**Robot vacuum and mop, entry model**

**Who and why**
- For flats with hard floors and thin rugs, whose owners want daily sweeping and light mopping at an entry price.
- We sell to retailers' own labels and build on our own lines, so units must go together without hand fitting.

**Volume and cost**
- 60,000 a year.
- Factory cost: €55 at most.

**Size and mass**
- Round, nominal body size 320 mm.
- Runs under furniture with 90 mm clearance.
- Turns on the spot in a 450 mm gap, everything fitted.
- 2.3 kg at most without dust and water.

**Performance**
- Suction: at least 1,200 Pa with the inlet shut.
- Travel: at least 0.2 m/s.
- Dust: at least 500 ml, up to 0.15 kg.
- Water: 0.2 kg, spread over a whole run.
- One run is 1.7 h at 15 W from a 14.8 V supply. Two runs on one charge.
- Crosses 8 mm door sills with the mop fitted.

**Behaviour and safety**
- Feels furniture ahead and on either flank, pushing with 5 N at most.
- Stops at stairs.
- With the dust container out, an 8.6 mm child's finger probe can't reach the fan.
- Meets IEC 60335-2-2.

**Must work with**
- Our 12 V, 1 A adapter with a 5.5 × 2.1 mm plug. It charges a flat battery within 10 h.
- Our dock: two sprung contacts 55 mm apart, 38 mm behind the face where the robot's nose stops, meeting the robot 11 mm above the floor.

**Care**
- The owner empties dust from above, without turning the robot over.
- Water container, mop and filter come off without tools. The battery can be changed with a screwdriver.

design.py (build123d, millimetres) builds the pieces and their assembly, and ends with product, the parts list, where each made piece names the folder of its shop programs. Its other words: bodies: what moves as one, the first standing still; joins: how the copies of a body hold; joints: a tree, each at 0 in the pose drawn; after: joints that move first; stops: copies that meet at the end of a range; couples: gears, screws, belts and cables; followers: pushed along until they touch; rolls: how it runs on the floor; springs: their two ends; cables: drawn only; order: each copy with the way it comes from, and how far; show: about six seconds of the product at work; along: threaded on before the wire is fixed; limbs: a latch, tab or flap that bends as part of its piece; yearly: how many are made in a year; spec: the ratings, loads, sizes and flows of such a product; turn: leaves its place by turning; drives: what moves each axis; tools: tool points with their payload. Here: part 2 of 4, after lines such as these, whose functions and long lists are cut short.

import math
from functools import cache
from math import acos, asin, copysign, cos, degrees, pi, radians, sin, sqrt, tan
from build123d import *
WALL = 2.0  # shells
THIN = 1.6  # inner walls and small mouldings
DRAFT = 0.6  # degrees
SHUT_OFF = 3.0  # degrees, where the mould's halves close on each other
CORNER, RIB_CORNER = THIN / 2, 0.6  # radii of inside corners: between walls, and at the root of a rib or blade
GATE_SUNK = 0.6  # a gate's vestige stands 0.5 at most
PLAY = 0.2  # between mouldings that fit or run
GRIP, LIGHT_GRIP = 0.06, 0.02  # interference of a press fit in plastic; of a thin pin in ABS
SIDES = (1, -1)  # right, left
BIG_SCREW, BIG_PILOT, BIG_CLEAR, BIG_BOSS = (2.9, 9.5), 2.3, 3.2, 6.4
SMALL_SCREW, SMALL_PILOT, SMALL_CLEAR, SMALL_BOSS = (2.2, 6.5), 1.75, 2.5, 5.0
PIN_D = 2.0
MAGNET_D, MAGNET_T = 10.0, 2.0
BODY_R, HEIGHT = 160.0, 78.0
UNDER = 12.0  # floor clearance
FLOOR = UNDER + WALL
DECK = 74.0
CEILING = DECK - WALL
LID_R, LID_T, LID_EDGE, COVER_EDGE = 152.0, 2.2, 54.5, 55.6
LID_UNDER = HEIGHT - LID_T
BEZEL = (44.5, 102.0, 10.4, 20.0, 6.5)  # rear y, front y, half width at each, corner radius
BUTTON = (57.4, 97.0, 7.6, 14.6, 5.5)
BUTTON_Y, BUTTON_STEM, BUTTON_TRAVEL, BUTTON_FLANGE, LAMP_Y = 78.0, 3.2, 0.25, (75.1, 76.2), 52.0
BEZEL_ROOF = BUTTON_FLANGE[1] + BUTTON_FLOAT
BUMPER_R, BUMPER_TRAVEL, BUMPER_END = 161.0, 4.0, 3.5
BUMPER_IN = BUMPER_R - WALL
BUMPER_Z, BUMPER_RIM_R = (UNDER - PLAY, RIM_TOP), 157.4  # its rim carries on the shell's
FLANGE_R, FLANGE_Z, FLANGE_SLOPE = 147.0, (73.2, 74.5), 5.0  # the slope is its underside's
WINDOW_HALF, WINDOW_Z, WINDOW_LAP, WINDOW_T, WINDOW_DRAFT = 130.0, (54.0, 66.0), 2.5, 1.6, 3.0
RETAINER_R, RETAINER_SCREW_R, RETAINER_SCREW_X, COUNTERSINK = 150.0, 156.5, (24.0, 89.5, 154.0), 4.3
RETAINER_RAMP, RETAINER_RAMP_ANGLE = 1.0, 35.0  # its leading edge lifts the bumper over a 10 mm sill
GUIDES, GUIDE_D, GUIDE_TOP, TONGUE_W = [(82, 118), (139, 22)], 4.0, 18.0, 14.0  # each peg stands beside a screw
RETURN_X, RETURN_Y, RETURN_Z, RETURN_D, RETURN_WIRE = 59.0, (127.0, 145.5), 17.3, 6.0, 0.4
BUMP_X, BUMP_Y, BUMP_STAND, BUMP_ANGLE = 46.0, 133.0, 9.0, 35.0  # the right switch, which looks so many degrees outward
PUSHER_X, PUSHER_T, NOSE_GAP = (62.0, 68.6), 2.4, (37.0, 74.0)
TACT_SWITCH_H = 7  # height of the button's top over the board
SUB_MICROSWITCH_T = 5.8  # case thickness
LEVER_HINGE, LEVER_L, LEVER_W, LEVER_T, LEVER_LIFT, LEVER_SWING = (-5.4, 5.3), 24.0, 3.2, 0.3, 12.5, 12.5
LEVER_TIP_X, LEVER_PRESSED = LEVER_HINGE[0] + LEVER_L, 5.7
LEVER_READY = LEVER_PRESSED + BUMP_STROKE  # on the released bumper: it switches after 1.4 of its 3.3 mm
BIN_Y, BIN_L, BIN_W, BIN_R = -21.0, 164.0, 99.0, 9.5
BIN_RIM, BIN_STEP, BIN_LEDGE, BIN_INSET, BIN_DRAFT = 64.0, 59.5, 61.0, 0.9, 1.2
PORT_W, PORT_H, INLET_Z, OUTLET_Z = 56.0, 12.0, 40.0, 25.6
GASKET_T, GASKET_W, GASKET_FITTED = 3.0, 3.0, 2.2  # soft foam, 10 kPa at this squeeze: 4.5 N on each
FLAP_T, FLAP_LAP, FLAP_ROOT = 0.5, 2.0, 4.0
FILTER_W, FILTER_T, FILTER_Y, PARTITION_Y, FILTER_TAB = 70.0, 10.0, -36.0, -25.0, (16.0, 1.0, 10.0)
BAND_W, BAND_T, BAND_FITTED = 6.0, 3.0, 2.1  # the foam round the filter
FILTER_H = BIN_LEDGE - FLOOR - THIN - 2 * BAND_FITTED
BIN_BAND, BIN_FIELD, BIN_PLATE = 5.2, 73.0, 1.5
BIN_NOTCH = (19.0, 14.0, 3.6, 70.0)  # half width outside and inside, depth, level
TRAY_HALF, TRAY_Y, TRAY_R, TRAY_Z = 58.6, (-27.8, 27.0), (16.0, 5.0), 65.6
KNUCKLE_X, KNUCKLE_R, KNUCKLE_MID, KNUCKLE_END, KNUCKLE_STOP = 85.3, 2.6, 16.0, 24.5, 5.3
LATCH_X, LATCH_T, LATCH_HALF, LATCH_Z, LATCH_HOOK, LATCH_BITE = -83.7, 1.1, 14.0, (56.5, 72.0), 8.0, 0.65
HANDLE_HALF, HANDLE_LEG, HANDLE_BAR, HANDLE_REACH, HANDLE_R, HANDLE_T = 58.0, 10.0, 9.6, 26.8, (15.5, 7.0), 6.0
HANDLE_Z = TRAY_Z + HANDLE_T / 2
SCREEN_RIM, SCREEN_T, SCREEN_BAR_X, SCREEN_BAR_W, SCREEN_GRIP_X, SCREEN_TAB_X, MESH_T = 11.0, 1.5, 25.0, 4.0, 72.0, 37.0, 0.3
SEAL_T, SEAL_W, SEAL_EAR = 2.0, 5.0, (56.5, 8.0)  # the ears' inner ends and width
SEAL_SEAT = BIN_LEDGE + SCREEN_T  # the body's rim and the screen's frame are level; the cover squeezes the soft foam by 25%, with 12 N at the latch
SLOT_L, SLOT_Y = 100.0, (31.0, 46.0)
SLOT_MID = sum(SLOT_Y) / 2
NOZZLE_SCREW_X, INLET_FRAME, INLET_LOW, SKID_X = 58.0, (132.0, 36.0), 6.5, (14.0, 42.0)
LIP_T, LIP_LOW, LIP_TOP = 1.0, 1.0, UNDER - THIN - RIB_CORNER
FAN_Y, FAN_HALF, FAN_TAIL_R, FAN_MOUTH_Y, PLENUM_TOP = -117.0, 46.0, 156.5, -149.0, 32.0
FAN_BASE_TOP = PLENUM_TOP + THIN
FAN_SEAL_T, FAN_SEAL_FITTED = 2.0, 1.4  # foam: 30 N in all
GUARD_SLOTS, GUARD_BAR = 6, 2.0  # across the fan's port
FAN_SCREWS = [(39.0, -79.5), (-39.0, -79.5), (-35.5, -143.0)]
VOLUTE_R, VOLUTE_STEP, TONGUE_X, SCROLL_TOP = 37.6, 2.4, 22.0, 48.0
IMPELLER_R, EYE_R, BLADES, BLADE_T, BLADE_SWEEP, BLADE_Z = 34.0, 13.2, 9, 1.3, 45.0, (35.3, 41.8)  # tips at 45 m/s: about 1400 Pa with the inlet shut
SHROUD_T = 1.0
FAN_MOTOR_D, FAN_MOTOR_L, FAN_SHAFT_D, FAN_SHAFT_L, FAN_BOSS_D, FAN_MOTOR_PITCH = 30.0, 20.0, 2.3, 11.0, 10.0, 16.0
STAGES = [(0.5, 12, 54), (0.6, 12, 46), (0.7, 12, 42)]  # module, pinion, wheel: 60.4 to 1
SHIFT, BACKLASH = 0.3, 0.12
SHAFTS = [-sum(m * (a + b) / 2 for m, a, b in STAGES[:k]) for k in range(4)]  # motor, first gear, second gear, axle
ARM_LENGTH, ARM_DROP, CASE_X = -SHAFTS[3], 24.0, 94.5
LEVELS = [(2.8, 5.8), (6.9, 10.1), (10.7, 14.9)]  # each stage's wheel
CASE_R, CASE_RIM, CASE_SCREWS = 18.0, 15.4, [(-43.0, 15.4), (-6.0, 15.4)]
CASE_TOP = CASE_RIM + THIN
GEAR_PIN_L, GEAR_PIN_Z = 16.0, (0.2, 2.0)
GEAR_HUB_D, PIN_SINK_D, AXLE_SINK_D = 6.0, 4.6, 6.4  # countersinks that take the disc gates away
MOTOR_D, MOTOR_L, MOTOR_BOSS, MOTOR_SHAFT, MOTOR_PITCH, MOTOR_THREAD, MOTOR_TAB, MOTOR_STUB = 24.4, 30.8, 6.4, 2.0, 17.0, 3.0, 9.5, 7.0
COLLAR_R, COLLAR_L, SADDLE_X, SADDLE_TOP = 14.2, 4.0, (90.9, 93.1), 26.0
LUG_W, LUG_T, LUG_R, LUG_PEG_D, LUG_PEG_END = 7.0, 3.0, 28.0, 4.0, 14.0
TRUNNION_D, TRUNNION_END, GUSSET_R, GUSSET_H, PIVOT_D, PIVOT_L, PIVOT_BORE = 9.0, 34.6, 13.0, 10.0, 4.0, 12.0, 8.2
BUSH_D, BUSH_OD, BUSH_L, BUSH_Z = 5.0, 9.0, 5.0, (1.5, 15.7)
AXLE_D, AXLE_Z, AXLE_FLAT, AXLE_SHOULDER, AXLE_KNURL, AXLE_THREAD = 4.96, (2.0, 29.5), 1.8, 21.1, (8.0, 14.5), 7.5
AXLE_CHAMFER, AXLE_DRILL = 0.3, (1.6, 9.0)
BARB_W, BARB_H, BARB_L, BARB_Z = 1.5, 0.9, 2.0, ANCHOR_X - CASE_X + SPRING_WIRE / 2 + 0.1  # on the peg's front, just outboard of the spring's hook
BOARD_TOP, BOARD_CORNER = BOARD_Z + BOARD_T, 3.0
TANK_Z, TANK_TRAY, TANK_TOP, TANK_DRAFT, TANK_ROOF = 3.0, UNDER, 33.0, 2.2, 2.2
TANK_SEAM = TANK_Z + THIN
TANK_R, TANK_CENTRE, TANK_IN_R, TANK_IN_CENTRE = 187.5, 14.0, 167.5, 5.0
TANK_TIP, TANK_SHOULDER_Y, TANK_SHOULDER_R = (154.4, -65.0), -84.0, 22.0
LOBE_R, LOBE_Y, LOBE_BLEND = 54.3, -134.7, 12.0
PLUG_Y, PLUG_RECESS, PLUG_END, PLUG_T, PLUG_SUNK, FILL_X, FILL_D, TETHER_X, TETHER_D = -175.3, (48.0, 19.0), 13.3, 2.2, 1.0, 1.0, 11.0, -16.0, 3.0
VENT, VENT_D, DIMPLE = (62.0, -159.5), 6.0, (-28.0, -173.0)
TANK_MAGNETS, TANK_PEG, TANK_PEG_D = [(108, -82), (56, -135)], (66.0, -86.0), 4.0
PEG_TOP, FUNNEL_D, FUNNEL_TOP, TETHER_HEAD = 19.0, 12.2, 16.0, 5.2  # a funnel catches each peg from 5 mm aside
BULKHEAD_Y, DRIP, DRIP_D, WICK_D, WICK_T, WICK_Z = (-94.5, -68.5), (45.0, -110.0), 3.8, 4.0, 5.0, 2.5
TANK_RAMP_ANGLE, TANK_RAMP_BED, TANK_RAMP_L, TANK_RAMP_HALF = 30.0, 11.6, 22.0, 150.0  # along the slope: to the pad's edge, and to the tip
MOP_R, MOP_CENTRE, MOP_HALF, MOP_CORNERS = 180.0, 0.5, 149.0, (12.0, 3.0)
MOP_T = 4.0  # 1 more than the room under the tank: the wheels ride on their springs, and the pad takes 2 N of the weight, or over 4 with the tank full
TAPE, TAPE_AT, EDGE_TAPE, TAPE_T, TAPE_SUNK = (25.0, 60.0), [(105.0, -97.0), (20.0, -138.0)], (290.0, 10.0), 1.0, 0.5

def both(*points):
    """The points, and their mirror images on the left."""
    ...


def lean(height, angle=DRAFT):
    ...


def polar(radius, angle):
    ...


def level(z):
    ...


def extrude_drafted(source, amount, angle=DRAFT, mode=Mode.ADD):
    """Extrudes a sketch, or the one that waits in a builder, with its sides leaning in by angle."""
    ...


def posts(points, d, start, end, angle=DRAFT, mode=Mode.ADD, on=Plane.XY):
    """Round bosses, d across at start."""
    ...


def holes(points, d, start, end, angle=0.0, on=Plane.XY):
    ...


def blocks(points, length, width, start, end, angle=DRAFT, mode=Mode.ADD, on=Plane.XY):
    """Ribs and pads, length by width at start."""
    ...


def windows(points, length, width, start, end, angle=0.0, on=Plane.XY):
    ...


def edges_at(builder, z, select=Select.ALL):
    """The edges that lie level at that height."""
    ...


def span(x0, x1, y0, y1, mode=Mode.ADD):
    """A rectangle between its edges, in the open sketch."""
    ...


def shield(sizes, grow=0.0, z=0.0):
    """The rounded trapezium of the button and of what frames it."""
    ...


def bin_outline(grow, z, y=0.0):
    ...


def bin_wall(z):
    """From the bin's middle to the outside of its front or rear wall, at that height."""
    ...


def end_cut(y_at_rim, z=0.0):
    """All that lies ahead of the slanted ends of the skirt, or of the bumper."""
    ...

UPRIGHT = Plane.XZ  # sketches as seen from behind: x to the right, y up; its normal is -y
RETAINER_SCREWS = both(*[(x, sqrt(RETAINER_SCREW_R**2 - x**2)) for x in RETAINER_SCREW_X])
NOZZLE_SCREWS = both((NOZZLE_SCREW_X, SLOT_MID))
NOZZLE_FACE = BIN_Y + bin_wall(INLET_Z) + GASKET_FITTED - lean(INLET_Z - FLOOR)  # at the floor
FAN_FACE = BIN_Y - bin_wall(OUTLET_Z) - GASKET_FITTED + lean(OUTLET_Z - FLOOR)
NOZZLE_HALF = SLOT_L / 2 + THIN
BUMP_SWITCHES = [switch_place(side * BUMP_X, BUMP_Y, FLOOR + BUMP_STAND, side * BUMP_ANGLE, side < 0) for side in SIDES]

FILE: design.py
def make_bezel():
    """White frame round the button, lit from below."""
    with BuildPart() as bezel:
        extrude_drafted(shield(BEZEL, 0, DECK), HEIGHT - DECK)
        fillet(bezel.edges().group_by(Axis.Z)[-1], 0.8)
        with BuildSketch(level(DECK)):
            add(shield(BEZEL, 1.8))
            span(-BODY_R, BODY_R, 0, COVER_EDGE + 3, Mode.SUBTRACT)
        extrude(amount=LID_UNDER - DECK)
        extrude(shield(BEZEL, -1.3, DECK), BEZEL_ROOF - DECK, mode=Mode.SUBTRACT)
        extrude(shield(BUTTON, PLAY, DECK), HEIGHT - DECK, mode=Mode.SUBTRACT)
    return bezel.part


def make_button():
    """Its face lies just under the bezel's, so that nothing brushes it."""
    (under, flange), top = BUTTON_FLANGE, HEIGHT - 0.2
    with BuildPart() as button:
        extrude(shield(BUTTON, 0, flange), top - flange)
        fillet(button.edges().group_by(Axis.Z)[-1], 0.6)
        extrude(shield(BUTTON, 1.0, flange), under - flange)
        extrude(shield(BUTTON, -1.4, flange), under - flange, mode=Mode.SUBTRACT)
        posts([(0, BUTTON_Y)], BUTTON_STEM + 0.1, flange, BOARD_TOP + TACT_SWITCH_H)
    return button.part


# ================================================================ Bumper
def make_bumper():
    (foot, top), (under, shelf) = BUMPER_Z, FLANGE_Z
    root = under - lean(BUMPER_IN - FLANGE_R, FLANGE_SLOPE)
    with BuildPart() as bumper:
        with BuildSketch(Plane.XZ) as section:
            Polygon((BUMPER_IN, foot), (BUMPER_R, foot), (BUMPER_R, top), (BUMPER_RIM_R, top), (BUMPER_RIM_R, shelf), (FLANGE_R, shelf), (FLANGE_R, under),
                    (BUMPER_IN, root), align=None)
            fillet(section.vertices().group_by(Axis.X)[-1].sort_by(Axis.Y)[-1], 2)
        revolve(axis=Axis.Z, revolution_arc=180)
        fillet(edges_at(bumper, root), CORNER)
        extrude(end_cut(BUMPER_END), HEIGHT, mode=Mode.INTERSECT)
        fillet(bumper.edges().filter_by(GeomType.LINE).filter_by_position(Axis.Z, shelf - 0.01, shelf + 0.01), 0.6)

        # Inside: lugs for the retainer, seats for the springs, pushers for the switches
        with BuildPart() as inside:
            for x, y in RETAINER_SCREWS:
                blocks([(x, foot + 3.4)], SMALL_BOSS, 7, 2.5 - y, -y - 25, -DRAFT, on=UPRIGHT)
            seats = both((RETURN_X, RETURN_Z))
            posts(seats, RETURN_D + 0.4, -RETURN_Y[1], -BUMPER_R, -DRAFT, on=UPRIGHT)
            posts(seats, RETURN_D - 2, -RETURN_Y[1], 5 - RETURN_Y[1], 3, on=UPRIGHT)
            with BuildPart():  # their faces are square to the switches, and wide enough for the sway
                blocks(both((sum(PUSHER_X) / 2, FLOOR + BUMP_STAND + SUB_MICROSWITCH_T / 2)), PUSHER_X[1] - PUSHER_X[0], PUSHER_T, 8 - BUMP_Y, -BUMPER_R, -DRAFT, on=UPRIGHT)
                with Locations(*[place * Pos(LEVER_TIP_X, LEVER_READY) for place in BUMP_SWITCHES]):
                    Box(LEVER_L, LEVER_L, LEVER_L, align=(Align.CENTER, Align.MAX, Align.CENTER), mode=Mode.SUBTRACT)
            posts([(0, 0)], 2 * BUMPER_R - WALL, foot, HEIGHT, 0, Mode.INTERSECT)
        holes(RETAINER_SCREWS, SMALL_PILOT, foot, foot + SMALL_SCREW[1] - 0.8)
        with BuildSketch(UPRIGHT):
            with Locations((0, sum(WINDOW_Z) / 2)):
                RectangleRounded(2 * WINDOW_HALF, WINDOW_Z[1] - WINDOW_Z[0], 3)
        extrude(amount=-BUMPER_R - 1, mode=Mode.SUBTRACT)
    return bumper.part


def make_bumper_window():
    """Passes infrared light"""
    with BuildPart() as window:
        for grow, inner, outer in ((WINDOW_LAP, BUMPER_IN - WINDOW_T, BUMPER_IN), (-PLAY, BUMPER_IN, BUMPER_R - PLAY)):
            low, high, bevel = WINDOW_Z[0] - grow, WINDOW_Z[1] + grow, lean(outer - inner, WINDOW_DRAFT)
            with BuildPart():
                with BuildSketch(Plane.XZ):
                    Polygon((inner, low), (outer, low + bevel), (outer, high - bevel), (inner, high), align=None)
                revolve(axis=Axis.Z, revolution_arc=180)
                with BuildSketch(UPRIGHT.offset(-BUMPER_R / 2)) as ends:
                    with Locations((0, sum(WINDOW_Z) / 2)):
                        RectangleRounded(2 * (WINDOW_HALF + grow), high - low + 2, 5.5 + grow)
                extrude_drafted(ends.sketch, -BUMPER_R / 2 - 1, mode=Mode.INTERSECT)
    return window.part


def make_bumper_retainer():
    """Its tongues lie under the chassis, and their pegs float in its windows"""
    with BuildPart() as retainer:
        with BuildSketch(level(BUMPER_Z[0])):
            for x, y in both(*GUIDES):
                SlotCenterPoint((1.1 * x, 1.1 * y), (x, y), TONGUE_W)
            Circle(BUMPER_IN, mode=Mode.INTERSECT)
            with BuildSketch():
                Circle(BUMPER_R)
                Circle(RETAINER_R, mode=Mode.SUBTRACT)
            add(end_cut(BUMPER_END), mode=Mode.INTERSECT)
            with Locations(*RETAINER_SCREWS):
                Circle(SMALL_CLEAR / 2, mode=Mode.SUBTRACT)
        extrude(amount=-THIN)
        with BuildSketch(Plane.XZ):
            low = BUMPER_Z[0] - THIN
            Polygon((BUMPER_R - RETAINER_RAMP / tan(radians(RETAINER_RAMP_ANGLE)), low), (BUMPER_R, low), (BUMPER_R, low + RETAINER_RAMP), align=None)
        revolve(axis=Axis.Z, mode=Mode.SUBTRACT)
        windows([(0, BUMPER_IN + 0.3)], 8, 1.6, BUMPER_Z[0], BUMPER_Z[0] - GATE_SUNK, DRAFT)  # takes the vestige of the bumper's gate
        posts(both(*GUIDES), GUIDE_D, BUMPER_Z[0], FLOOR, 0)
        posts(both(*GUIDES), GUIDE_D, FLOOR, GUIDE_TOP, 5)
        with Locations(*[Pos(x, y, BUMPER_Z[0] - THIN) * Rot(180, 0, 0) for x, y in RETAINER_SCREWS]):  # flush heads pass over a 10 mm sill
            CounterSinkHole(SMALL_CLEAR / 2, COUNTERSINK / 2, THIN, 90)
    return retainer.part


# ================================================================ Dust bin: origin under its middle
def make_bin_body():
    inside = -BIN_INSET - THIN
    half, throat = FILTER_W / 2 + BAND_FITTED, FILTER_W / 2 - 2
    with BuildPart() as body:
        extrude_drafted(bin_outline(-BIN_INSET, BIN_RIM), FLOOR - BIN_RIM, BIN_DRAFT)
        fillet(body.edges().group_by(Axis.Z)[0], CORNER + THIN)
        extrude_drafted(bin_outline(0, BIN_RIM), BIN_STEP - BIN_RIM)

        # The dust's room and the filter's compartment, with a channel for the filter in each side
        with BuildPart(mode=Mode.SUBTRACT) as rooms:
            extrude_drafted(bin_outline(inside - lean(BIN_RIM - BIN_LEDGE, BIN_DRAFT), BIN_LEDGE), FLOOR + THIN - BIN_LEDGE, BIN_DRAFT)
            with BuildSketch(level(FLOOR + THIN)) as partition:
                span(-throat - WALL, throat + WALL, -BIN_W / 2 - WALL, PARTITION_Y + WALL)
                span(-half - WALL, half + WALL, FILTER_Y - FILTER_T / 2 - WALL, FILTER_Y + FILTER_T / 2 + WALL)
                span(-half, half, FILTER_Y - FILTER_T / 2, FILTER_Y + FILTER_T / 2, Mode.SUBTRACT)
                span(-throat, throat, -BIN_W, PARTITION_Y, Mode.SUBTRACT)
                fillet(partition.vertices(), CORNER)
            extrude_drafted(rooms, BIN_RIM - FLOOR - THIN, mode=Mode.SUBTRACT)
            fillet(rooms.edges().filter_by(lambda edge: abs(edge.center().X) < half and edge.center().Y < -BIN_W / 2 + 4 and abs((edge % 0).Z) > 0.9), CORNER)
            fillet(edges_at(rooms, FLOOR + THIN), RIB_CORNER)
        extrude(bin_outline(-BIN_PLATE, BIN_RIM), BIN_LEDGE - BIN_RIM, mode=Mode.SUBTRACT)
        windows([(0, INLET_Z)], PORT_W, PORT_H, 4 - bin_wall(INLET_Z), -BIN_W, on=UPRIGHT)
        windows([(0, OUTLET_Z)], PORT_W, PORT_H, bin_wall(OUTLET_Z) - 3, BIN_W, on=UPRIGHT)

        # Hinge knuckles on the right, and the latch's lip on the left
        for side in SIDES:
            with BuildSketch(UPRIGHT.offset(side * (KNUCKLE_MID + PLAY))):
                with Locations((KNUCKLE_X, BIN_RIM)):
                    Circle(KNUCKLE_R)
                span(BIN_L / 2 - 1, KNUCKLE_X, BIN_RIM - KNUCKLE_R, BIN_RIM)
            extrude(amount=side * (KNUCKLE_END - KNUCKLE_MID))
        holes([(KNUCKLE_X, BIN_RIM)], PIN_D - LIGHT_GRIP, -BIN_W, BIN_W, on=UPRIGHT)
        extrude(bin_outline(0.1, SEAL_SEAT), BIN_RIM - SEAL_SEAT, mode=Mode.SUBTRACT)  # room for the seal
        with BuildSketch(level(SEAL_SEAT)):
            span(LATCH_X + 0.4, 1 - BIN_L / 2, -LATCH_HOOK, LATCH_HOOK)
        extrude(amount=BIN_LEDGE - SEAL_SEAT)
    return body.part


def tray_outline(grow, z):
    with BuildSketch(level(z)) as outline:
        span(-TRAY_HALF - grow, TRAY_HALF + grow, TRAY_Y[0] - grow, TRAY_Y[1] + grow)
        for end, radius in zip((0, -1), TRAY_R):
            fillet(outline.vertices().group_by(Axis.Y)[end], radius + grow)
    return outline.sketch


def finger_notch(grow, z):
    wide, narrow, deep, _ = BIN_NOTCH
    rear = -BIN_W / 2
    with BuildSketch(level(z)) as outline:
        Polygon((-2 * wide + narrow - grow, rear - deep), (2 * wide - narrow + grow, rear - deep), (narrow + grow / 2, rear + deep + grow), (-narrow - grow / 2, rear + deep + grow), align=None)
    return outline.sketch


def handle_pin_notches():
    """They open into the tray on a leaning face"""
    with BuildPart(mode=Mode.PRIVATE) as notches:
        blocks(both((TRAY_HALF + 1, 0)), 4, PIN_D + PLAY + 0.1, BIN_RIM, HANDLE_Z + (PIN_D + PLAY) / 2)
        extrude_drafted(tray_outline(-0.3, BIN_RIM), DECK - BIN_RIM, -SHUT_OFF, Mode.SUBTRACT)
    return notches.part


def make_bin_cover():
    under = BIN_FIELD - BIN_PLATE
    with BuildPart() as cover:
        extrude_drafted(bin_outline(0, BIN_RIM), DECK - BIN_RIM, 1.0)
        fillet(cover.edges().group_by(Axis.Z)[-1], 1.0)
        extrude_drafted(finger_notch(0, BIN_NOTCH[3]), DECK - BIN_NOTCH[3], -1.0, Mode.SUBTRACT)
        with BuildSketch(level(BIN_FIELD)):
            add(bin_outline(-BIN_BAND, 0))
            add(finger_notch(BIN_BAND - 0.8, 0), mode=Mode.SUBTRACT)
        extrude(amount=DECK - BIN_FIELD, mode=Mode.SUBTRACT)
        with BuildPart(mode=Mode.SUBTRACT) as hollow:
            extrude_drafted(bin_outline(-BIN_PLATE, BIN_RIM), under - BIN_RIM, 1.0)
            extrude_drafted(tray_outline(BIN_PLATE, TRAY_Z - 1.4), DECK - TRAY_Z, -2.0, Mode.SUBTRACT)
            fillet(edges_at(hollow, TRAY_Z - 1.4), RIB_CORNER + 1.4)
            with BuildSketch(level(under)):  # a second rim for the seal
                add(bin_outline(1.3 - SEAL_W, 0))
                add(bin_outline(-SEAL_W, 0), mode=Mode.SUBTRACT)
            extrude_drafted(hollow, BIN_RIM - under, mode=Mode.SUBTRACT)
            fillet(edges_at(hollow, under), RIB_CORNER)
            with BuildPart(mode=Mode.SUBTRACT):
                extrude_drafted(finger_notch(BIN_PLATE, BIN_NOTCH[3] - BIN_PLATE), 2 * BIN_PLATE + 1, -1.0)
                extrude(bin_outline(0.6 - SEAL_W, BIN_RIM), DECK - BIN_RIM, mode=Mode.SUBTRACT)
        blocks(both((TRAY_HALF + 1.5, 0)), 3 + 2 * THIN, PIN_D + 2 * WALL, under, BIN_RIM)  # sockets of the handle's pins, shut from below by the seal
        extrude_drafted(tray_outline(0, TRAY_Z), DECK - TRAY_Z, -2.0, Mode.SUBTRACT)
        fillet(edges_at(cover, TRAY_Z), RIB_CORNER)
        add(handle_pin_notches(), mode=Mode.SUBTRACT)

        # Hinge knuckle, with the nib that stops it
        with BuildSketch(UPRIGHT):
            with Locations((KNUCKLE_X, BIN_RIM)):
                Circle(KNUCKLE_R)
            span(BIN_L / 2 - 1, KNUCKLE_X, BIN_RIM, BIN_RIM + KNUCKLE_R)
            span(KNUCKLE_X, KNUCKLE_X + KNUCKLE_STOP, BIN_RIM, BIN_RIM + WALL)
        extrude(amount=KNUCKLE_MID, both=True)
        for side in SIDES:
            holes([(KNUCKLE_X, BIN_RIM)], PIN_D + PLAY, side * 4, side * KNUCKLE_MID, on=UPRIGHT)

        # Latch: a tab on two bridges, whose hook has a lead-in; a thumb presses the cover onto its seal until it clicks
        blocks([(LATCH_X - LATCH_T / 2 - 0.1, 0)], LATCH_T + 0.2, 2 * LATCH_HALF, LATCH_Z[1], LATCH_Z[0])
        blocks([(-BIN_L / 2 - 0.5, s * (LATCH_HALF + LATCH_HOOK + 0.6) / 2) for s in SIDES], 3, LATCH_HALF - LATCH_HOOK - 0.8, LATCH_Z[1], LATCH_Z[1] - BIN_PLATE, 0)
        tip, catch = LATCH_X + 0.4 + LATCH_BITE, BIN_LEDGE - 0.1
        with BuildSketch(UPRIGHT):
            Polygon((LATCH_X - 0.5, catch), (LATCH_X - 0.5, catch - 3.4), (tip, catch - 0.5), (tip, catch), align=None)
        extrude(amount=LATCH_HOOK, both=True)
    return cover.part


def handle_outline(inset, tip, z):
    with BuildSketch(level(z)) as outline:
        span(inset - HANDLE_HALF, HANDLE_HALF - inset, inset - HANDLE_REACH, tip)
        fillet(outline.vertices().group_by(Axis.Y)[0], HANDLE_R[0] - inset)
        with BuildSketch(mode=Mode.SUBTRACT) as opening:
            span(HANDLE_LEG - HANDLE_HALF - inset, HANDLE_HALF - HANDLE_LEG + inset, HANDLE_BAR - HANDLE_REACH - inset, tip + 1)
            fillet(opening.vertices().group_by(Axis.Y)[0], HANDLE_R[1] + inset)
    return outline.sketch


def make_handle():
    """A channel; origin on its pivot. The square corners of its cheeks stop it upright."""
    half = HANDLE_T / 2
    with BuildPart() as handle:
        extrude_drafted(handle_outline(0, half, -half), HANDLE_T, 1.0)
        fillet(handle.edges().group_by(Axis.Z)[-1].filter_by(lambda edge: edge.center().Y < 0), 0.8)
        extrude_drafted(handle_outline(WALL, 2 * half, -half), HANDLE_T - THIN, 1.0, Mode.SUBTRACT)
        windows(both((HANDLE_HALF - HANDLE_LEG / 2, half)), HANDLE_LEG - 2 * WALL - 0.4, 2 * half - 1, 0, half)
        with BuildSketch(Plane.YZ):
            span(0, 2 * half, -2 * half, 0)
            Circle(half - 0.05, mode=Mode.SUBTRACT)
        extrude(amount=BIN_L / 2, both=True, mode=Mode.SUBTRACT)
        holes([(0, 0)], PIN_D - LIGHT_GRIP, -BIN_L / 2, BIN_L / 2, on=Plane.YZ)
    return handle.part


def seal_ears():
    """Two tongues that reach under the sockets of the handle's pins, in the open sketch."""
    inner, width = SEAL_EAR
    outer = BIN_L / 2 - SEAL_W + 2
    with Locations(*both(((inner + outer) / 2, 0))):
        RectangleRounded(outer - inner, width, 1.5)

def make_screen_frame():
    """Carries the mesh; the air goes down to the filter through the port at its rear."""
    edge, under_cover = -BIN_PLATE - PLAY, BIN_FIELD - BIN_PLATE - PLAY
    with BuildPart() as frame:
        with BuildSketch(level(BIN_LEDGE)):
            add(bin_outline(edge, 0))
            RectangleRounded(BIN_L + 2 * (edge - SCREEN_RIM), BIN_W + 2 * (edge - SCREEN_RIM) + 6, 4, mode=Mode.SUBTRACT)
            with Locations(*both((SCREEN_BAR_X, 0))):
                Rectangle(SCREEN_BAR_W, BIN_W - 10)
            seal_ears()
            span(-FILTER_W / 2 - 7.5, FILTER_W / 2 + 7.5, 5 - BIN_W / 2, PARTITION_Y + 6)
            span(2 - FILTER_W / 2, FILTER_W / 2 - 2, FILTER_Y + BAND_W / 2, PARTITION_Y, Mode.SUBTRACT)
        extrude(amount=SCREEN_T)
        blocks(both(*[(SCREEN_GRIP_X, side * 19) for side in SIDES]), THIN, 26, SEAL_SEAT, under_cover)  # finger grips
        blocks(both((SCREEN_TAB_X, BIN_W / 2 - 7)), 10, THIN, SEAL_SEAT, under_cover)
    return frame.part


def make_bin_seal():
    """Stuck under the cover, it bears on the body's rim and on the screen's frame"""
    with BuildPart() as seal:
        with BuildSketch():
            add(bin_outline(-0.1, 0))
            add(bin_outline(-SEAL_W, 0), mode=Mode.SUBTRACT)
            seal_ears()
        extrude(amount=SEAL_T)
    return seal.part


def make_mesh():
    """Woven, with openings of 0.2 mm; drawn as a plain sheet"""
    with BuildPart() as mesh:
        with BuildSketch() as outline:
            add(bin_outline(-6, 0))
            span(-FILTER_W / 2 - 4.5, FILTER_W / 2 + 4.5, -BIN_W, PARTITION_Y + 3, Mode.SUBTRACT)
            fillet(outline.vertices().filter_by(lambda corner: abs(corner.X) < FILTER_W / 2 + 5), 2)
        extrude(amount=MESH_T)
    return mesh.part


def make_filter():
    """Pleats in a rim, with a tab to pull it out by"""
    (tab_w, tab_t, tab_h), thick = FILTER_TAB, FILTER_T - PLAY
    with BuildPart() as cartridge:
        Box(FILTER_W, thick, FILTER_H, align=(Align.CENTER, Align.CENTER, Align.MIN))
        with BuildSketch(level(2.5)):
            for side in SIDES:
                with Locations((side * 1.25, side * FILTER_T / 2)):
                    with GridLocations(5, 0, 12, 1):
                        Polygon((-2.1, 0), (0, -side * (FILTER_T - 1.5)), (2.1, 0), align=None)
        extrude(amount=FILTER_H - 5, mode=Mode.SUBTRACT)
        blocks([(0, (thick - tab_t) / 2)], tab_w, tab_t, FILTER_H, FILTER_H + tab_h, 0)
    return cartridge.part


def make_filter_seal():
    """Soft foam round the filter's rim, tapered like the channels. It seals on them, on the floor and under the screen, and holds the filter in with 4 N"""
    foot, height = FILTER_W / 2 + BAND_T, FILTER_H + BAND_T
    with BuildPart() as band:
        with BuildSketch() as outline:
            Polygon((-foot, -BAND_T), (foot, -BAND_T), (foot + lean(height), height), (-foot - lean(height), height), align=None)
            fillet(outline.vertices(), 1)
            span(-FILTER_W / 2, FILTER_W / 2, 0, FILTER_H, Mode.SUBTRACT)
        extrude(amount=BAND_W)
    return band.part


def make_bin_gasket():
    """Soft polyurethane foam with a slick skin, which slides into the well"""
    with BuildPart() as gasket:
        with BuildSketch():
            RectangleRounded(PORT_W + 2 * GASKET_W, PORT_H + 2 * GASKET_W, 3)
            RectangleRounded(PORT_W, PORT_H, 1, mode=Mode.SUBTRACT)
        extrude(amount=GASKET_T)
    return gasket.part


def make_flap():
    """Keeps the dirt in when the fan stands; origin at the middle of the port"""
    with BuildPart() as flap:
        with BuildSketch():
            with Locations((0, FLAP_ROOT / 2)):
                RectangleRounded(PORT_W + 2 * FLAP_LAP, PORT_H + 2 * FLAP_LAP + FLAP_ROOT, 2)
        extrude(amount=FLAP_T)
    return flap.part


# ================================================================ Water tank and mop
def tank_outline(grow, z):
    """In plan; without grow, as at its top."""
    shoulder = (sqrt(TANK_R**2 - (TANK_SHOULDER_Y - TANK_CENTRE) ** 2), TANK_SHOULDER_Y)
    with BuildSketch(level(z)) as outline:
        with BuildLine():
            ThreePointArc(shoulder, (0, TANK_CENTRE - TANK_R), (-shoulder[0], shoulder[1]))
            Polyline(shoulder, *both(TANK_TIP), (-shoulder[0], shoulder[1]))
        make_face()
        fillet(outline.vertices().group_by(Axis.Y)[0], TANK_SHOULDER_R)
        with Locations((0, LOBE_Y)):
            Circle(LOBE_R)
        fillet(outline.vertices().filter_by(lambda corner: corner.Y < LOBE_Y and abs(corner.X) > LOBE_R / 2), LOBE_BLEND)
        if grow:
            offset(amount=grow, kind=Kind.INTERSECTION)
    return outline.sketch


TANK_FOOT = lean(TANK_TOP - TANK_SEAM, TANK_DRAFT)
TANK_FLANGE = TANK_FOOT + 0.6
TANK_RAMP = Pos(0, TANK_TIP[1] + TANK_FLANGE, TANK_Z) * Rot(TANK_RAMP_ANGLE, 0, 0)  # its y runs up the underside of the ramp
EDGE_TAPE_AT = TANK_RAMP * Pos(0, TANK_RAMP_BED / 2)


def on_ramp(along, over):
    """A point of the ramp's section."""
    return tuple((TANK_RAMP * Pos(0, along, over)).position)[1:]


RAMP_UNDERSIDE = [on_ramp(0, 0), on_ramp(TANK_RAMP_BED, 0), on_ramp(TANK_RAMP_BED, -MOP_T), on_ramp(TANK_RAMP_L, -MOP_T)]


def water_room():
    roof, tray_roof = TANK_TOP - TANK_ROOF, TANK_TRAY - THIN
    with BuildPart(mode=Mode.PRIVATE) as room:
        extrude_drafted(tank_outline(-THIN, roof), TANK_SEAM - roof, -TANK_DRAFT)
        holes([(0, TANK_IN_CENTRE)], 2 * (TANK_IN_R + THIN), TANK_TOP, tray_roof, 1.0)
        windows([(0, TANK_TIP[1])], 2 * BODY_R + 10, 9, tray_roof, TANK_TOP)
        fillet(edges_at(room, roof).filter_by(GeomType.CIRCLE) + edges_at(room, tray_roof).sort_by(Axis.Y)[-1:], CORNER)
    return room.part


def make_tank_top():
    """A crescent behind the body, and a flat tray under it."""
    roof, tray_roof = TANK_TOP - TANK_ROOF, TANK_TRAY - THIN
    with BuildPart() as tank:
        extrude_drafted(tank_outline(0, TANK_TOP), TANK_SEAM - TANK_TOP, -TANK_DRAFT)
        with BuildPart(mode=Mode.SUBTRACT) as seat:
            posts([(0, TANK_IN_CENTRE)], 2 * TANK_IN_R, TANK_TOP, TANK_TRAY, 1.0)
            fillet(edges_at(seat, TANK_TRAY), CORNER)
        fillet(tank.edges().group_by(Axis.Z)[-1].filter_by(lambda edge: edge.length > 5), 0.6)
        add(water_room(), mode=Mode.SUBTRACT)

        # Fill hole in its recess, and two vents
        with BuildSketch(level(TANK_TOP)):
            with Locations((0, PLUG_Y)):
                SlotOverall(*PLUG_RECESS)
        extrude(amount=-PLUG_SUNK, mode=Mode.SUBTRACT)
        posts([(FILL_X, PLUG_Y)], FILL_D + 2 * THIN, roof, roof - 1.6, 0)
        holes([(FILL_X, PLUG_Y)], FILL_D, roof - 2, TANK_TOP)
        holes([(TETHER_X, PLUG_Y)], TETHER_D, roof, TANK_TOP)
        holes(both(VENT), VENT_D, TANK_TOP, TANK_TOP - 0.6)
        holes(both(VENT), 1.2, roof, TANK_TOP)
        holes([DIMPLE], 3, TANK_TOP, TANK_TOP - 0.6)

        # A bulkhead keeps the front of the tray dry, which leaves 200 ml for the water
        with BuildSketch(level(tray_roof)) as bulkhead:
            with Locations((0, TANK_IN_CENTRE)):
                Circle(TANK_IN_R)
            span(-BODY_R, BODY_R, *BULKHEAD_Y, Mode.INTERSECT)
            fillet(bulkhead.vertices(), 2.5)
            add(offset(amount=-1.3, mode=Mode.PRIVATE), mode=Mode.SUBTRACT)
        extrude_drafted(tank, TANK_SEAM - tray_roof)
        fillet(edges_at(tank, tray_roof, Select.LAST), RIB_CORNER)

        # In the tray: magnet pockets, pointed pegs, a stop for each wick, and props
        posts(both(*TANK_MAGNETS), MAGNET_D + 2 * THIN, tray_roof, tray_roof - MAGNET_T, 0)
        holes(both(*TANK_MAGNETS), MAGNET_D + 0.1, TANK_TRAY - MAGNET_T, TANK_TRAY)
        posts(both(TANK_PEG), TANK_PEG_D, TANK_TRAY, PEG_TOP - 1.5)
        posts(both(TANK_PEG), TANK_PEG_D - 2 * lean(PEG_TOP - 1.5 - TANK_TRAY), PEG_TOP - 1.5, PEG_TOP, 35)
        posts(both(DRIP), 3, tray_roof, WICK_Z + WICK_T)
        posts([(0, DRIP[1] + 20), (0, DRIP[1] - 25), *both((2 * DRIP[0], DRIP[1]))], 3, tray_roof, TANK_SEAM)
    return tank.part


def make_tank_base():
    """Backs the whole pad. Under the robot a ramp lifts it over a 10 mm sill, and the ramp's nose shelters the pad's edge"""
    heel = RAMP_UNDERSIDE[0][0]
    with BuildPart() as base:
        extrude(tank_outline(TANK_FLANGE, TANK_Z), THIN)
        with BuildPart() as ramp:
            with BuildSketch(Plane.YZ):
                Polygon(*RAMP_UNDERSIDE, on_ramp(TANK_RAMP_L, THIN - MOP_T), on_ramp(TANK_RAMP_BED + THIN, THIN - MOP_T), on_ramp(TANK_RAMP_BED + THIN, THIN),
                        on_ramp(lean(THIN, TANK_RAMP_ANGLE / 2), THIN), align=None)
            extrude(amount=BODY_R, both=True)
            blocks([(0, heel)], 2 * TANK_RAMP_HALF, 4 * TANK_RAMP_L, TANK_Z, FLOOR, mode=Mode.INTERSECT)
        with BuildSketch(level(TANK_SEAM)):  # locates the top for welding
            add(tank_outline(TANK_FOOT - THIN - 0.3, 0))
            add(tank_outline(TANK_FOOT - THIN - 1.5, 0), mode=Mode.SUBTRACT)
        extrude(amount=1.2)
        with BuildSketch(level(TANK_Z)):  # beds of the hook tapes
            with Locations(*both(*TAPE_AT)):
                RectangleRounded(TAPE[0] + 1, TAPE[1] + 1, 3.5)
        extrude(amount=TAPE_SUNK, mode=Mode.SUBTRACT)
        holes(both(DRIP), DRIP_D, TANK_Z, TANK_SEAM)
    return base.part


def make_fill_plug():
    """Origin on the floor of the tank's recess."""
    length, width = PLUG_RECESS[0] - 1, PLUG_RECESS[1] - 1
    with BuildPart() as plug:
        with BuildSketch() as outline:
            SlotOverall(length, width)
            span(PLUG_END, length, -width, width, Mode.SUBTRACT)
            fillet(outline.vertices().group_by(Axis.X)[-1], 2)
        extrude(amount=PLUG_T)
        fillet(plug.edges().group_by(Axis.Z)[-1], 0.8)
        posts([(FILL_X, 0)], FILL_D + 0.4, 0, -4, 0)
        chamfer(plug.edges().group_by(Axis.Z)[0], 0.6)
        holes([(FILL_X, 0)], FILL_D - 3.2, -4, 0)

        # The tether's mushroom head catches under the tank's roof
        under = PLUG_SUNK - TANK_ROOF
        posts([(TETHER_X, 0)], TETHER_D + 0.4, 0, under, 0)
        posts([(TETHER_X, 0)], TETHER_HEAD, under, under - 1, 0)
        posts([(TETHER_X, 0)], TETHER_HEAD, under - 1, under - 4, 27)
    return plug.part


def make_wick():
    """A plug of dense felt that meters about 1 ml a minute into the pad. It is pushed in from below, and can be changed"""
    with BuildPart() as wick:
        with BuildSketch():
            Circle(WICK_D / 2)
        extrude(amount=WICK_T)
    return wick.part


MOP_KNEE = (MOP_T - TANK_Z) / sin(radians(TANK_RAMP_ANGLE))  # where the pad's top meets the ramp
MOP_BEND_Y = on_ramp(MOP_KNEE, 0)[0] - lean(MOP_T, TANK_RAMP_ANGLE / 2)
MOP_FLAP = TANK_RAMP_BED - 0.5 - MOP_KNEE - lean(MOP_T, TANK_RAMP_ANGLE / 2)  # the straight part on the ramp


def mop_outline(front):
    with BuildSketch() as outline:
        with Locations((0, MOP_CENTRE)):
            Circle(MOP_R)
        span(-MOP_HALF, MOP_HALF, -2 * MOP_R, front, Mode.INTERSECT)
        fillet(outline.vertices().group_by(Axis.Y)[0], MOP_CORNERS[0])
    return outline.sketch


def make_mop_pad():
    """Its leading edge lies up the tank's ramp"""
    bend = Axis((0, MOP_BEND_Y, 2 * MOP_T), (1, 0, 0))
    with BuildPart() as pad:
        extrude(mop_outline(MOP_BEND_Y), MOP_T)
        revolve(pad.faces().sort_by(Axis.Y)[-1], bend, TANK_RAMP_ANGLE)
        with BuildSketch(Plane(TANK_RAMP * Pos(0, TANK_RAMP_BED - 0.5))) as flap:
            span(-MOP_HALF, MOP_HALF, -MOP_FLAP, 0)
            fillet(flap.vertices().group_by(Axis.Y)[-1], MOP_CORNERS[1])
        extrude(amount=-MOP_T)
    return pad.part


def hook_tape(size):
    """Hooks and loops, closed on each other; z = 0 is the face that sticks to the tank"""
    with BuildPart() as tape:
        with BuildSketch():
            RectangleRounded(*size, 3)
        extrude(amount=-TAPE_T)
    return tape.part


# ================================================================ Nozzle and fan
def make_nozzle():
    """Leads from the floor slot to the bin; its plate is the middle of the well's front wall."""
    rear, front = SLOT_Y
    roof, throat, face_top = INLET_Z + PORT_H / 2 + 0.4, PORT_W / 2 + 0.6, NOZZLE_FACE + lean(CEILING - FLOOR)

    def duct(wall, back, mode):
        with BuildPart(mode=Mode.PRIVATE) as passage:
            with BuildSketch(UPRIGHT):
                right = [(SLOT_L / 2 + wall, FLOOR), (SLOT_L / 2 + wall - 0.1, FLOOR + 3 + wall / 2), (throat + wall + 0.2, FLOOR + 17 + wall / 2), (throat + wall, roof + wall)]
                Polygon(*right, *[(-x, z) for x, z in reversed(right)], align=None)
            extrude(amount=-2 * front)
            with BuildSketch(Plane.YZ):
                Polygon((back, FLOOR), (front + wall, FLOOR), (front + wall - 0.4, roof - 7 + wall / 2), (front - 9 + wall / 2, roof + wall), (back + 0.35, roof + wall), align=None)
            extrude(amount=SLOT_L, both=True, mode=Mode.INTERSECT)
            if not wall:
                fillet(passage.edges() - edges_at(passage, FLOOR), CORNER)
        add(passage.part, mode=mode)

    with BuildPart() as nozzle:
        with BuildSketch(Plane.YZ):
            Polygon((NOZZLE_FACE, FLOOR), (face_top + 1.8, FLOOR), (face_top + 1.8 - lean(CEILING - FLOOR), CEILING), (face_top, CEILING), align=None)
        extrude(amount=SLOT_L, both=True)
        blocks([(0, rear)], 2 * NOZZLE_HALF, 20, FLOOR, CEILING, mode=Mode.INTERSECT)
        duct(THIN, rear - 1, Mode.ADD)
        fillet(nozzle.edges(Select.NEW).filter_by_position(Axis.Z, FLOOR + 10, CEILING), CORNER)
        posts(NOZZLE_SCREWS, BIG_BOSS, FLOOR, FLOOR + 8)
        blocks(both((NOZZLE_SCREW_X - 5, SLOT_MID)), 6, THIN, FLOOR, FLOOR + 3)
        duct(0, rear, Mode.SUBTRACT)
        holes(NOZZLE_SCREWS, BIG_PILOT, FLOOR, FLOOR + 8)
        windows([(0, INLET_Z)], PORT_W, PORT_H, -rear - 2, 0, on=UPRIGHT)
    return nozzle.part


def make_inlet_frame():
    """Origin under the middle of the floor slot."""
    slot_w = SLOT_Y[1] - SLOT_Y[0]
    with BuildPart() as frame:
        with BuildSketch(level(UNDER)):
            SlotOverall(*INLET_FRAME)
            with Locations(*both((NOZZLE_SCREW_X, 0))):
                Circle(BIG_CLEAR / 2, mode=Mode.SUBTRACT)
        extrude(amount=-THIN)
        with BuildSketch(level(UNDER - THIN)):
            RectangleRounded(SLOT_L + 2 * THIN, slot_w + 2 * THIN, 3 + THIN)
        extrude_drafted(frame, INLET_LOW - UNDER + THIN)
        fillet(edges_at(frame, UNDER - THIN, Select.LAST), RIB_CORNER)
        with BuildPart():  # skids lift the frame over a sill
            wall, edge = slot_w / 2 + THIN - 0.5, INLET_FRAME[1] / 2 - 0.3
            blocks(both(*[(x, edge / 2) for x in SKID_X]), THIN, edge + 1, UNDER - THIN, INLET_LOW)
            with BuildSketch(Plane.YZ):
                Polygon((wall, INLET_LOW), (edge, UNDER - THIN), (wall, UNDER - THIN), align=None)
            extrude(amount=SLOT_L, both=True, mode=Mode.INTERSECT)
        with BuildSketch(level(UNDER)):
            RectangleRounded(SLOT_L, slot_w, 3)
        extrude_drafted(frame, INLET_LOW - UNDER, -2, Mode.SUBTRACT)
    return frame.part


def make_inlet_lip():
    """A squeegee behind the floor slot."""
    with BuildPart() as lip:
        with BuildSketch():
            RectangleRounded(SLOT_L - 6, LIP_TOP - LIP_LOW, 1)
        extrude(amount=LIP_T)
    return lip.part


def fan_outline(inset, z):
    with BuildSketch(level(z)) as outline:
        span(inset - FAN_HALF, FAN_HALF - inset, -BODY_R, FAN_FACE - inset)
        Circle(FAN_TAIL_R - inset, mode=Mode.INTERSECT)
        fillet(outline.vertices().group_by(Axis.Y)[0], 4 - inset)
    return outline.sketch


def guard_slots(deep, mode=Mode.PRIVATE):
    """The fan's port, so deep into its wall. Its bars keep a child's finger from the impeller while the bin is out"""
    pitch = (PORT_W + GUARD_BAR) / GUARD_SLOTS
    middles = [((k - (GUARD_SLOTS - 1) / 2) * pitch, OUTLET_Z) for k in range(GUARD_SLOTS)]
    return blocks(middles, pitch - GUARD_BAR, PORT_H, 0, deep - FAN_FACE, 0, mode, UPRIGHT)


def make_fan_base():
    """A plenum from the bin's outlet to the impeller's eye; its plate is the middle of the well's rear wall."""
    foot = FLOOR + FAN_SEAL_FITTED
    with BuildPart() as base:
        extrude_drafted(fan_outline(0, foot), CEILING - foot)
        windows([(0, FAN_FACE - 2.2 - 50)], 4 * FAN_HALF, 100, FAN_BASE_TOP, CEILING, -DRAFT)
        fillet(edges_at(base, FAN_BASE_TOP).sort_by(Axis.Y)[-1], RIB_CORNER)
        with BuildPart(mode=Mode.SUBTRACT) as plenum:
            extrude_drafted(fan_outline(THIN, foot), PLENUM_TOP - foot)
            fillet(edges_at(plenum, PLENUM_TOP) + plenum.edges().filter_by(lambda edge: abs((edge % 0).Z) > 0.9).sort_by(Axis.Y)[-2:], CORNER)
        holes([(0, FAN_Y)], 2 * (EYE_R + SHROUD_T + 0.7), PLENUM_TOP, FAN_BASE_TOP)
        holes(FAN_SCREWS, BIG_CLEAR, PLENUM_TOP, FAN_BASE_TOP)
        guard_slots(3, Mode.SUBTRACT)
    return base.part


def make_fan_seal():
    """Seals the plenum on the floor pan, and keeps the fan's noise out of it."""
    with BuildPart() as seal:
        with BuildSketch():
            add(fan_outline(0, 0))
            add(fan_outline(3, 0), mode=Mode.SUBTRACT)
        extrude(amount=FAN_SEAL_T)
    return seal.part


def volute(grow, mouth, z):
    """Four arcs that widen clockwise, and a straight outlet toward the grille."""
    half, start, tongue = VOLUTE_STEP / 2, VOLUTE_R - VOLUTE_STEP + grow, TONGUE_X - grow
    radii = [start + k * VOLUTE_STEP for k in range(4)]
    corners = [(tongue, -half - sqrt(start**2 - (tongue + half) ** 2)), (-half, -half - radii[0]), (-half - radii[1], half), (half, half + radii[2]), (half + radii[3], -half)]
    with BuildSketch(level(z)) as outline:
        with BuildLine():
            for a, b, radius in zip(corners, corners[1:], radii):
                RadiusArc(a, b, radius)
            Polyline(corners[-1], (corners[-1][0], mouth), (tongue, mouth), corners[0])
        make_face()
    return outline.sketch


SCROLL_MOUTH = FAN_MOUTH_Y - FAN_Y


def volute_room():
    with BuildPart(mode=Mode.PRIVATE) as room:
        extrude_drafted(volute(0, SCROLL_MOUTH - 8, FAN_BASE_TOP), SCROLL_TOP - WALL - FAN_BASE_TOP)
        fillet(edges_at(room, SCROLL_TOP - WALL), CORNER)
    return room.part


def beyond_mouth():
    """What is cut from the scroll's outlet, over its flange, so that the mouth's face leans."""
    foot, far = FAN_BASE_TOP + THIN, SCROLL_MOUTH - 10
    with BuildSketch(Plane.YZ.offset(TONGUE_X - THIN - 0.1)) as wedge:
        Polygon((far, foot), (SCROLL_MOUTH, foot), (SCROLL_MOUTH + lean(SCROLL_TOP - foot, SHUT_OFF), SCROLL_TOP), (far, SCROLL_TOP), align=None)
    return extrude(wedge.sketch, FAN_HALF, mode=Mode.PRIVATE)


def make_fan_scroll():
    """Origin under the fan's axis."""
    with BuildPart() as scroll:
        posts([(0, 0)], 3 * FAN_HALF, FAN_BASE_TOP, FAN_BASE_TOP + THIN, 0)
        with BuildPart():
            extrude_drafted(volute(THIN, SCROLL_MOUTH - 8, FAN_BASE_TOP + THIN), SCROLL_TOP - FAN_BASE_TOP - THIN)
            add(beyond_mouth(), mode=Mode.SUBTRACT)
        fillet(edges_at(scroll, FAN_BASE_TOP + THIN, Select.LAST), CORNER)
        with BuildSketch(level(FAN_BASE_TOP)) as flange:
            span(0.5 - FAN_HALF, FAN_HALF - 0.5, -BODY_R, FAN_FACE - FAN_Y - 2.2 - RIB_CORNER)
            with Locations((0, -FAN_Y)):
                Circle(FAN_TAIL_R - 0.3, mode=Mode.INTERSECT)
            fillet(flange.vertices().group_by(Axis.Y)[-1], 1)
            with Locations(*[(x, y - FAN_Y) for x, y in FAN_SCREWS]):
                Circle(BIG_CLEAR / 2, mode=Mode.SUBTRACT)
        extrude(amount=SCROLL_TOP - FAN_BASE_TOP, mode=Mode.INTERSECT)
        add(volute_room(), mode=Mode.SUBTRACT)
        holes([(0, 0)], FAN_BOSS_D + 0.1, SCROLL_TOP - WALL, SCROLL_TOP)
        holes(both((FAN_MOTOR_PITCH / 2, 0)), 2.8, SCROLL_TOP - WALL, SCROLL_TOP)
    return scroll.part


def make_impeller():
    """Blades curved backward; it turns clockwise, seen from above, pressed on the shaft's knurl."""
    low, high = BLADE_Z
    with BuildPart() as impeller:
        posts([(0, 0)], 2 * IMPELLER_R, high, high + 1.4, 0)
        with BuildSketch(level(high)):
            with BuildLine(mode=Mode.PRIVATE):
                camber = ThreePointArc(polar(EYE_R + 1, 0), polar((EYE_R + IMPELLER_R) / 2, BLADE_SWEEP * 0.55), polar(IMPELLER_R - SHROUD_T - 0.6, BLADE_SWEEP))
            with PolarLocations(0, BLADES):
                SlotArc(camber.edge(), BLADE_T)
        extrude_drafted(impeller, low - high, 1.2)
        posts([(0, 0)], 7, high, SCROLL_TOP - FAN_SHAFT_L, 10)
        fillet(edges_at(impeller, high).filter_by(lambda edge: edge.length < 2 * IMPELLER_R), RIB_CORNER)
        holes([(0, 0)], FAN_SHAFT_D - GRIP / 2, low, high + 2)
    return impeller.part


def make_impeller_shroud():
    """Its rim centres it on the blades for welding."""
    low = BLADE_Z[0]
    with BuildPart() as shroud:
        with BuildSketch(Plane.XZ):
            Polygon((EYE_R, low), (EYE_R, PLENUM_TOP + 0.5), (EYE_R + SHROUD_T, PLENUM_TOP + 0.5), (EYE_R + SHROUD_T, low - SHROUD_T), (IMPELLER_R, low - SHROUD_T),
                    (IMPELLER_R, low + 0.6), (IMPELLER_R - SHROUD_T, low + 0.6), (IMPELLER_R - SHROUD_T, low), align=None)
        revolve(axis=Axis.Z)
    return shroud.part


def make_fan_motor():
    """Its face is z = 0, and the shaft points down."""
    with BuildPart() as motor:
        posts([(0, 0)], FAN_MOTOR_D, 0, FAN_MOTOR_L, 0)
        fillet(motor.edges().sort_by(Axis.Z)[-1], 2)
        posts([(0, 0)], FAN_BOSS_D, 0, -WALL, 0)
        holes([(0, 0)], FAN_SHAFT_D + 0.06, -WALL, FAN_MOTOR_L - 3)
        holes(both((FAN_MOTOR_PITCH / 2, 0)), 2.5, 0, 4)
    return motor.part


def make_fan_rotor():
    with BuildPart() as rotor:
        posts([(0, 0)], FAN_SHAFT_D, -FAN_SHAFT_L, FAN_MOTOR_L - 3.1, 0)
    return rotor.part


# ================================================================ Wheel module
def gear_outline(module, teeth, is_pinion, z):
    """Involute teeth of 20 degrees. A pinion has a tooth on its x axis, a wheel a gap."""
    shift, pressure, pitch = SHIFT if is_pinion else -SHIFT, radians(20), module * teeth / 2
    base, tip, root = pitch * cos(pressure), pitch + module * (0.9 + shift), pitch - module * (1.25 - shift)
    thickness = module * (pi / 2 + 2 * shift * tan(pressure)) - BACKLASH / 2

    def half_angle(r):
        roll = acos(min(base / r, 1))
        return degrees(thickness / 2 / pitch + tan(pressure) - pressure - tan(roll) + roll)

    foot = root - 0.2
    radii = [foot + (tip - foot) * k / 7 for k in range(8)]
    flanks = [[polar(r, side * half_angle(r)) for r in radii] for side in SIDES]
    with BuildSketch() as tooth:
        with BuildLine():
            for flank in flanks:
                Spline(*flank)
            Line(flanks[0][0], flanks[1][0])
            Line(flanks[0][-1], flanks[1][-1])
        make_face()
    with BuildSketch(level(z)) as outline:
        Circle(root)
        with PolarLocations(0, teeth, 0 if is_pinion else 180 / teeth):
            add(tooth.sketch)
    return outline.sketch


def make_motor_pinion():
    module, teeth, _ = STAGES[0]
    low, high = LEVELS[0]
    with BuildPart() as pinion:
        extrude(gear_outline(module, teeth, True, low - 0.5), high - low + 1)
        holes([(0, 0)], MOTOR_SHAFT - GRIP, 0, high + 1)
    return pinion.part


def gate_sink(d, bore, end):
    """A 90 degree countersink, inside a hub's thrust face."""
    holes([(0, 0)], d, end, end + (d - bore) / 2, 45)


def compound_gear(stage):
    """The wheel of one stage with the pinion of the next."""
    (module, _, teeth), (next_module, next_teeth, _) = STAGES[stage : stage + 2]
    low, high = LEVELS[stage]
    top = LEVELS[stage + 1][1] + 0.3
    with BuildPart() as gear:
        extrude(gear_outline(module, teeth, False, low), high - low)
        extrude(gear_outline(next_module, next_teeth, True, high), top - high)
        posts([(0, 0)], GEAR_HUB_D, low, low - 0.3, 0)
        with BuildSketch(level(low)):
            Circle(module * teeth / 2 - 3)
            Circle(4, mode=Mode.SUBTRACT)
        extrude(amount=1.4, mode=Mode.SUBTRACT)
        holes([(0, 0)], PIN_D + PLAY, 0, top)
        gate_sink(PIN_SINK_D, PIN_D + PLAY, low - 0.3)
    return gear.part


def make_first_gear():
    return compound_gear(0)


def make_second_gear():
    return compound_gear(1)


def make_output_gear():
    module, _, teeth = STAGES[2]
    low, high = LEVELS[2]
    with BuildPart() as gear:
        extrude(gear_outline(module, teeth, False, low), high - low)
        with BuildSketch(level(low)):
            Circle(module * teeth / 2 - 3)
        extrude(amount=high - low - WALL, mode=Mode.SUBTRACT)
        posts([(0, 0)], 8.3, BUSH_Z[1] - 0.15, BUSH_Z[0] + BUSH_L + 0.15)
        holes([(0, 0)], AXLE_D - GRIP, 0, CASE_TOP)
        gate_sink(AXLE_SINK_D, AXLE_D - GRIP, BUSH_Z[0] + BUSH_L + 0.15)
        holes([(0, 0)], AXLE_D - GRIP, high - 0.4, CASE_TOP, -15)  # lead-in
    return gear.part


def make_axle():
    """Two flats drive the wheel. The knurl under the output gear is drawn plain"""
    with BuildPart() as axle:
        posts([(0, 0)], AXLE_D, *AXLE_Z, 0)
        chamfer(axle.edges().filter_by(GeomType.CIRCLE), AXLE_CHAMFER)
        windows(both((AXLE_FLAT + 1, 0)), 2, AXLE_D, AXLE_SHOULDER, AXLE_Z[1])
        holes([(0, 0)], 2, AXLE_Z[1] - AXLE_THREAD, AXLE_Z[1])
        holes([(0, 0)], AXLE_DRILL[0], AXLE_Z[1] - AXLE_DRILL[1], AXLE_Z[1])
    return axle.part


CASE_SCREW_POINTS = [(x, side * y) for x, y in CASE_SCREWS for side in SIDES]
MOTOR_SCREW_POINTS = [(0, side * MOTOR_PITCH / 2) for side in SIDES]
AXLE_AT = [(SHAFTS[3], 0)]


def case_outline(inset, z):
    with BuildSketch(level(z)) as outline:
        SlotCenterPoint((-ARM_LENGTH / 2, 0), (0, 0), 2 * (CASE_R - inset))
    return outline.sketch


def bush_seat(z):
    """Grips the bush over 3 mm; above that it widens, as a lead-in."""
    holes(AXLE_AT, BUSH_OD - GRIP, z, z + 3)
    holes(AXLE_AT, BUSH_OD - GRIP, z + 3, z + BUSH_L, -4)


def barb_window():
    """Tapers through the lug's front edge to the underside of the peg's barb."""
    taper = 2 * lean(BARB_Z, SHUT_OFF)
    return blocks([((LUG_PEG_D + BARB_W) / 2, LUG_R)], BARB_W + taper, BARB_W + 2 * PLAY + taper, 0, BARB_Z, SHUT_OFF, Mode.PRIVATE)


@cache
def make_right_gear_case():
    """The gearbox is the wheel's arm, and swings about its motor."""
    with BuildPart() as case:
        extrude(case_outline(0, 0), WALL)
        with BuildSketch(level(WALL)):
            add(case_outline(0, 0))
            add(case_outline(1.9, 0), mode=Mode.SUBTRACT)
            with Locations(*CASE_SCREW_POINTS):
                Circle(2.4)
        extrude_drafted(case, CASE_RIM - WALL, 1.0)
        fillet(case.faces().filter_by(Plane.XY).sort_by(Axis.Z)[1].edges(), RIB_CORNER)
        posts(AXLE_AT, BUSH_OD + 2 * THIN, WALL, BUSH_Z[0] + BUSH_L, 1.0)
        for x, (low, _) in zip(SHAFTS[1:], LEVELS[:2]):
            posts([(x, 0)], GEAR_HUB_D, WALL, low - 0.45)

        # The collar holds the motor and is the arm's inner journal; the lug carries the spring
        posts([(0, 0)], 2 * COLLAR_R + 4, 0, -0.8, 0)
        posts([(SHAFTS[1], 0)], 5, 0, -0.8, 0)
        posts([(0, 0)], 2 * COLLAR_R, -0.8, -COLLAR_L)
        holes([(0, 0)], MOTOR_D + PLAY, 0, -COLLAR_L, -DRAFT)
        with BuildSketch():
            SlotCenterPoint((0, (CASE_R + LUG_R + 2) / 2), (0, LUG_R), LUG_W)
            span(-LUG_W / 2, LUG_W / 2, CASE_R - 1, LUG_R)
        extrude(amount=LUG_T)
        posts([(0, LUG_R)], LUG_PEG_D + 0.1, LUG_T, LUG_PEG_END)

        # A barb with a lead-in keeps the spring's hook from walking along the peg
        blocks([(LUG_PEG_D / 2, LUG_R)], 2 * BARB_H, BARB_W, LUG_T, BARB_Z + BARB_L)
        chamfer(edges_at(case, BARB_Z + BARB_L).sort_by(Axis.X)[-1], BARB_H - PLAY)
        add(barb_window(), mode=Mode.SUBTRACT)

        holes([(0, 0)], MOTOR_BOSS + 0.1, 0, WALL)
        holes(MOTOR_SCREW_POINTS, MOTOR_THREAD + PLAY, 0, WALL)
        for x, z in zip(SHAFTS[1:], GEAR_PIN_Z):  # blind here and in the cover, so that the pins can't walk
            holes([(x, 0)], PIN_D - LIGHT_GRIP, z, CASE_RIM)
        bush_seat(BUSH_Z[0])
        holes(CASE_SCREW_POINTS, SMALL_PILOT, CASE_RIM, WALL + 2, DRAFT)
    return case.part


def make_left_gear_case():
    with BuildPart() as case:
        add(make_right_gear_case())
        mirror(about=Plane.XZ, mode=Mode.REPLACE)
    return case.part

def make_gear_cover():
    with BuildPart() as cover:
        extrude(case_outline(0, CASE_RIM), THIN)
        posts(AXLE_AT, BUSH_OD + 2 * THIN, CASE_TOP, BUSH_Z[1] + BUSH_L, 1.5)
        posts([(SHAFTS[1], 0)], 4.8, CASE_RIM, LEVELS[1][1] + 0.5, 1.5)
        posts([(x, 0) for x in SHAFTS[1:3]], 4.8, CASE_TOP, CASE_TOP + 2.2, 0)
        posts([(0, 0)], TRUNNION_D, CASE_TOP, TRUNNION_END, 1.0)
        with BuildPart():  # gussets of the trunnion
            blocks([(0, 0)], THIN, 2 * GUSSET_R, CASE_TOP, CASE_TOP + GUSSET_H, 1.0)
            blocks([(-GUSSET_R / 2, 0)], GUSSET_R, THIN, CASE_TOP, CASE_TOP + GUSSET_H, 1.0)
            with Locations(level(CASE_TOP)):
                Cone(GUSSET_R - 0.5, TRUNNION_D / 2 - 1, GUSSET_H, align=(Align.CENTER, Align.CENTER, Align.MIN), mode=Mode.INTERSECT)
        blocks([((SHAFTS[1] - TRUNNION_D / 2) / 2, 0)], -SHAFTS[1] - TRUNNION_D / 2, THIN + PLAY, CASE_TOP, CASE_TOP + 2, 1.0)
        bush_seat(BUSH_Z[1])
        holes(AXLE_AT, BUSH_OD - GRIP, CASE_RIM, BUSH_Z[1])
        for x, z in zip(SHAFTS[1:], GEAR_PIN_Z):
            holes([(x, 0)], PIN_D + 0.05, z, z + GEAR_PIN_L + 0.1)
        holes([(0, 0)], PIVOT_D + 0.1, TRUNNION_END - PIVOT_BORE, TRUNNION_END, -DRAFT)  # short, so that the pin bears close to its seat
        holes([(0, 0)], TRUNNION_D - 2 * WALL, CASE_RIM, TRUNNION_END - PIVOT_BORE - THIN, 1.0)
        holes(CASE_SCREW_POINTS, SMALL_CLEAR, CASE_RIM, CASE_TOP)
    return cover.part
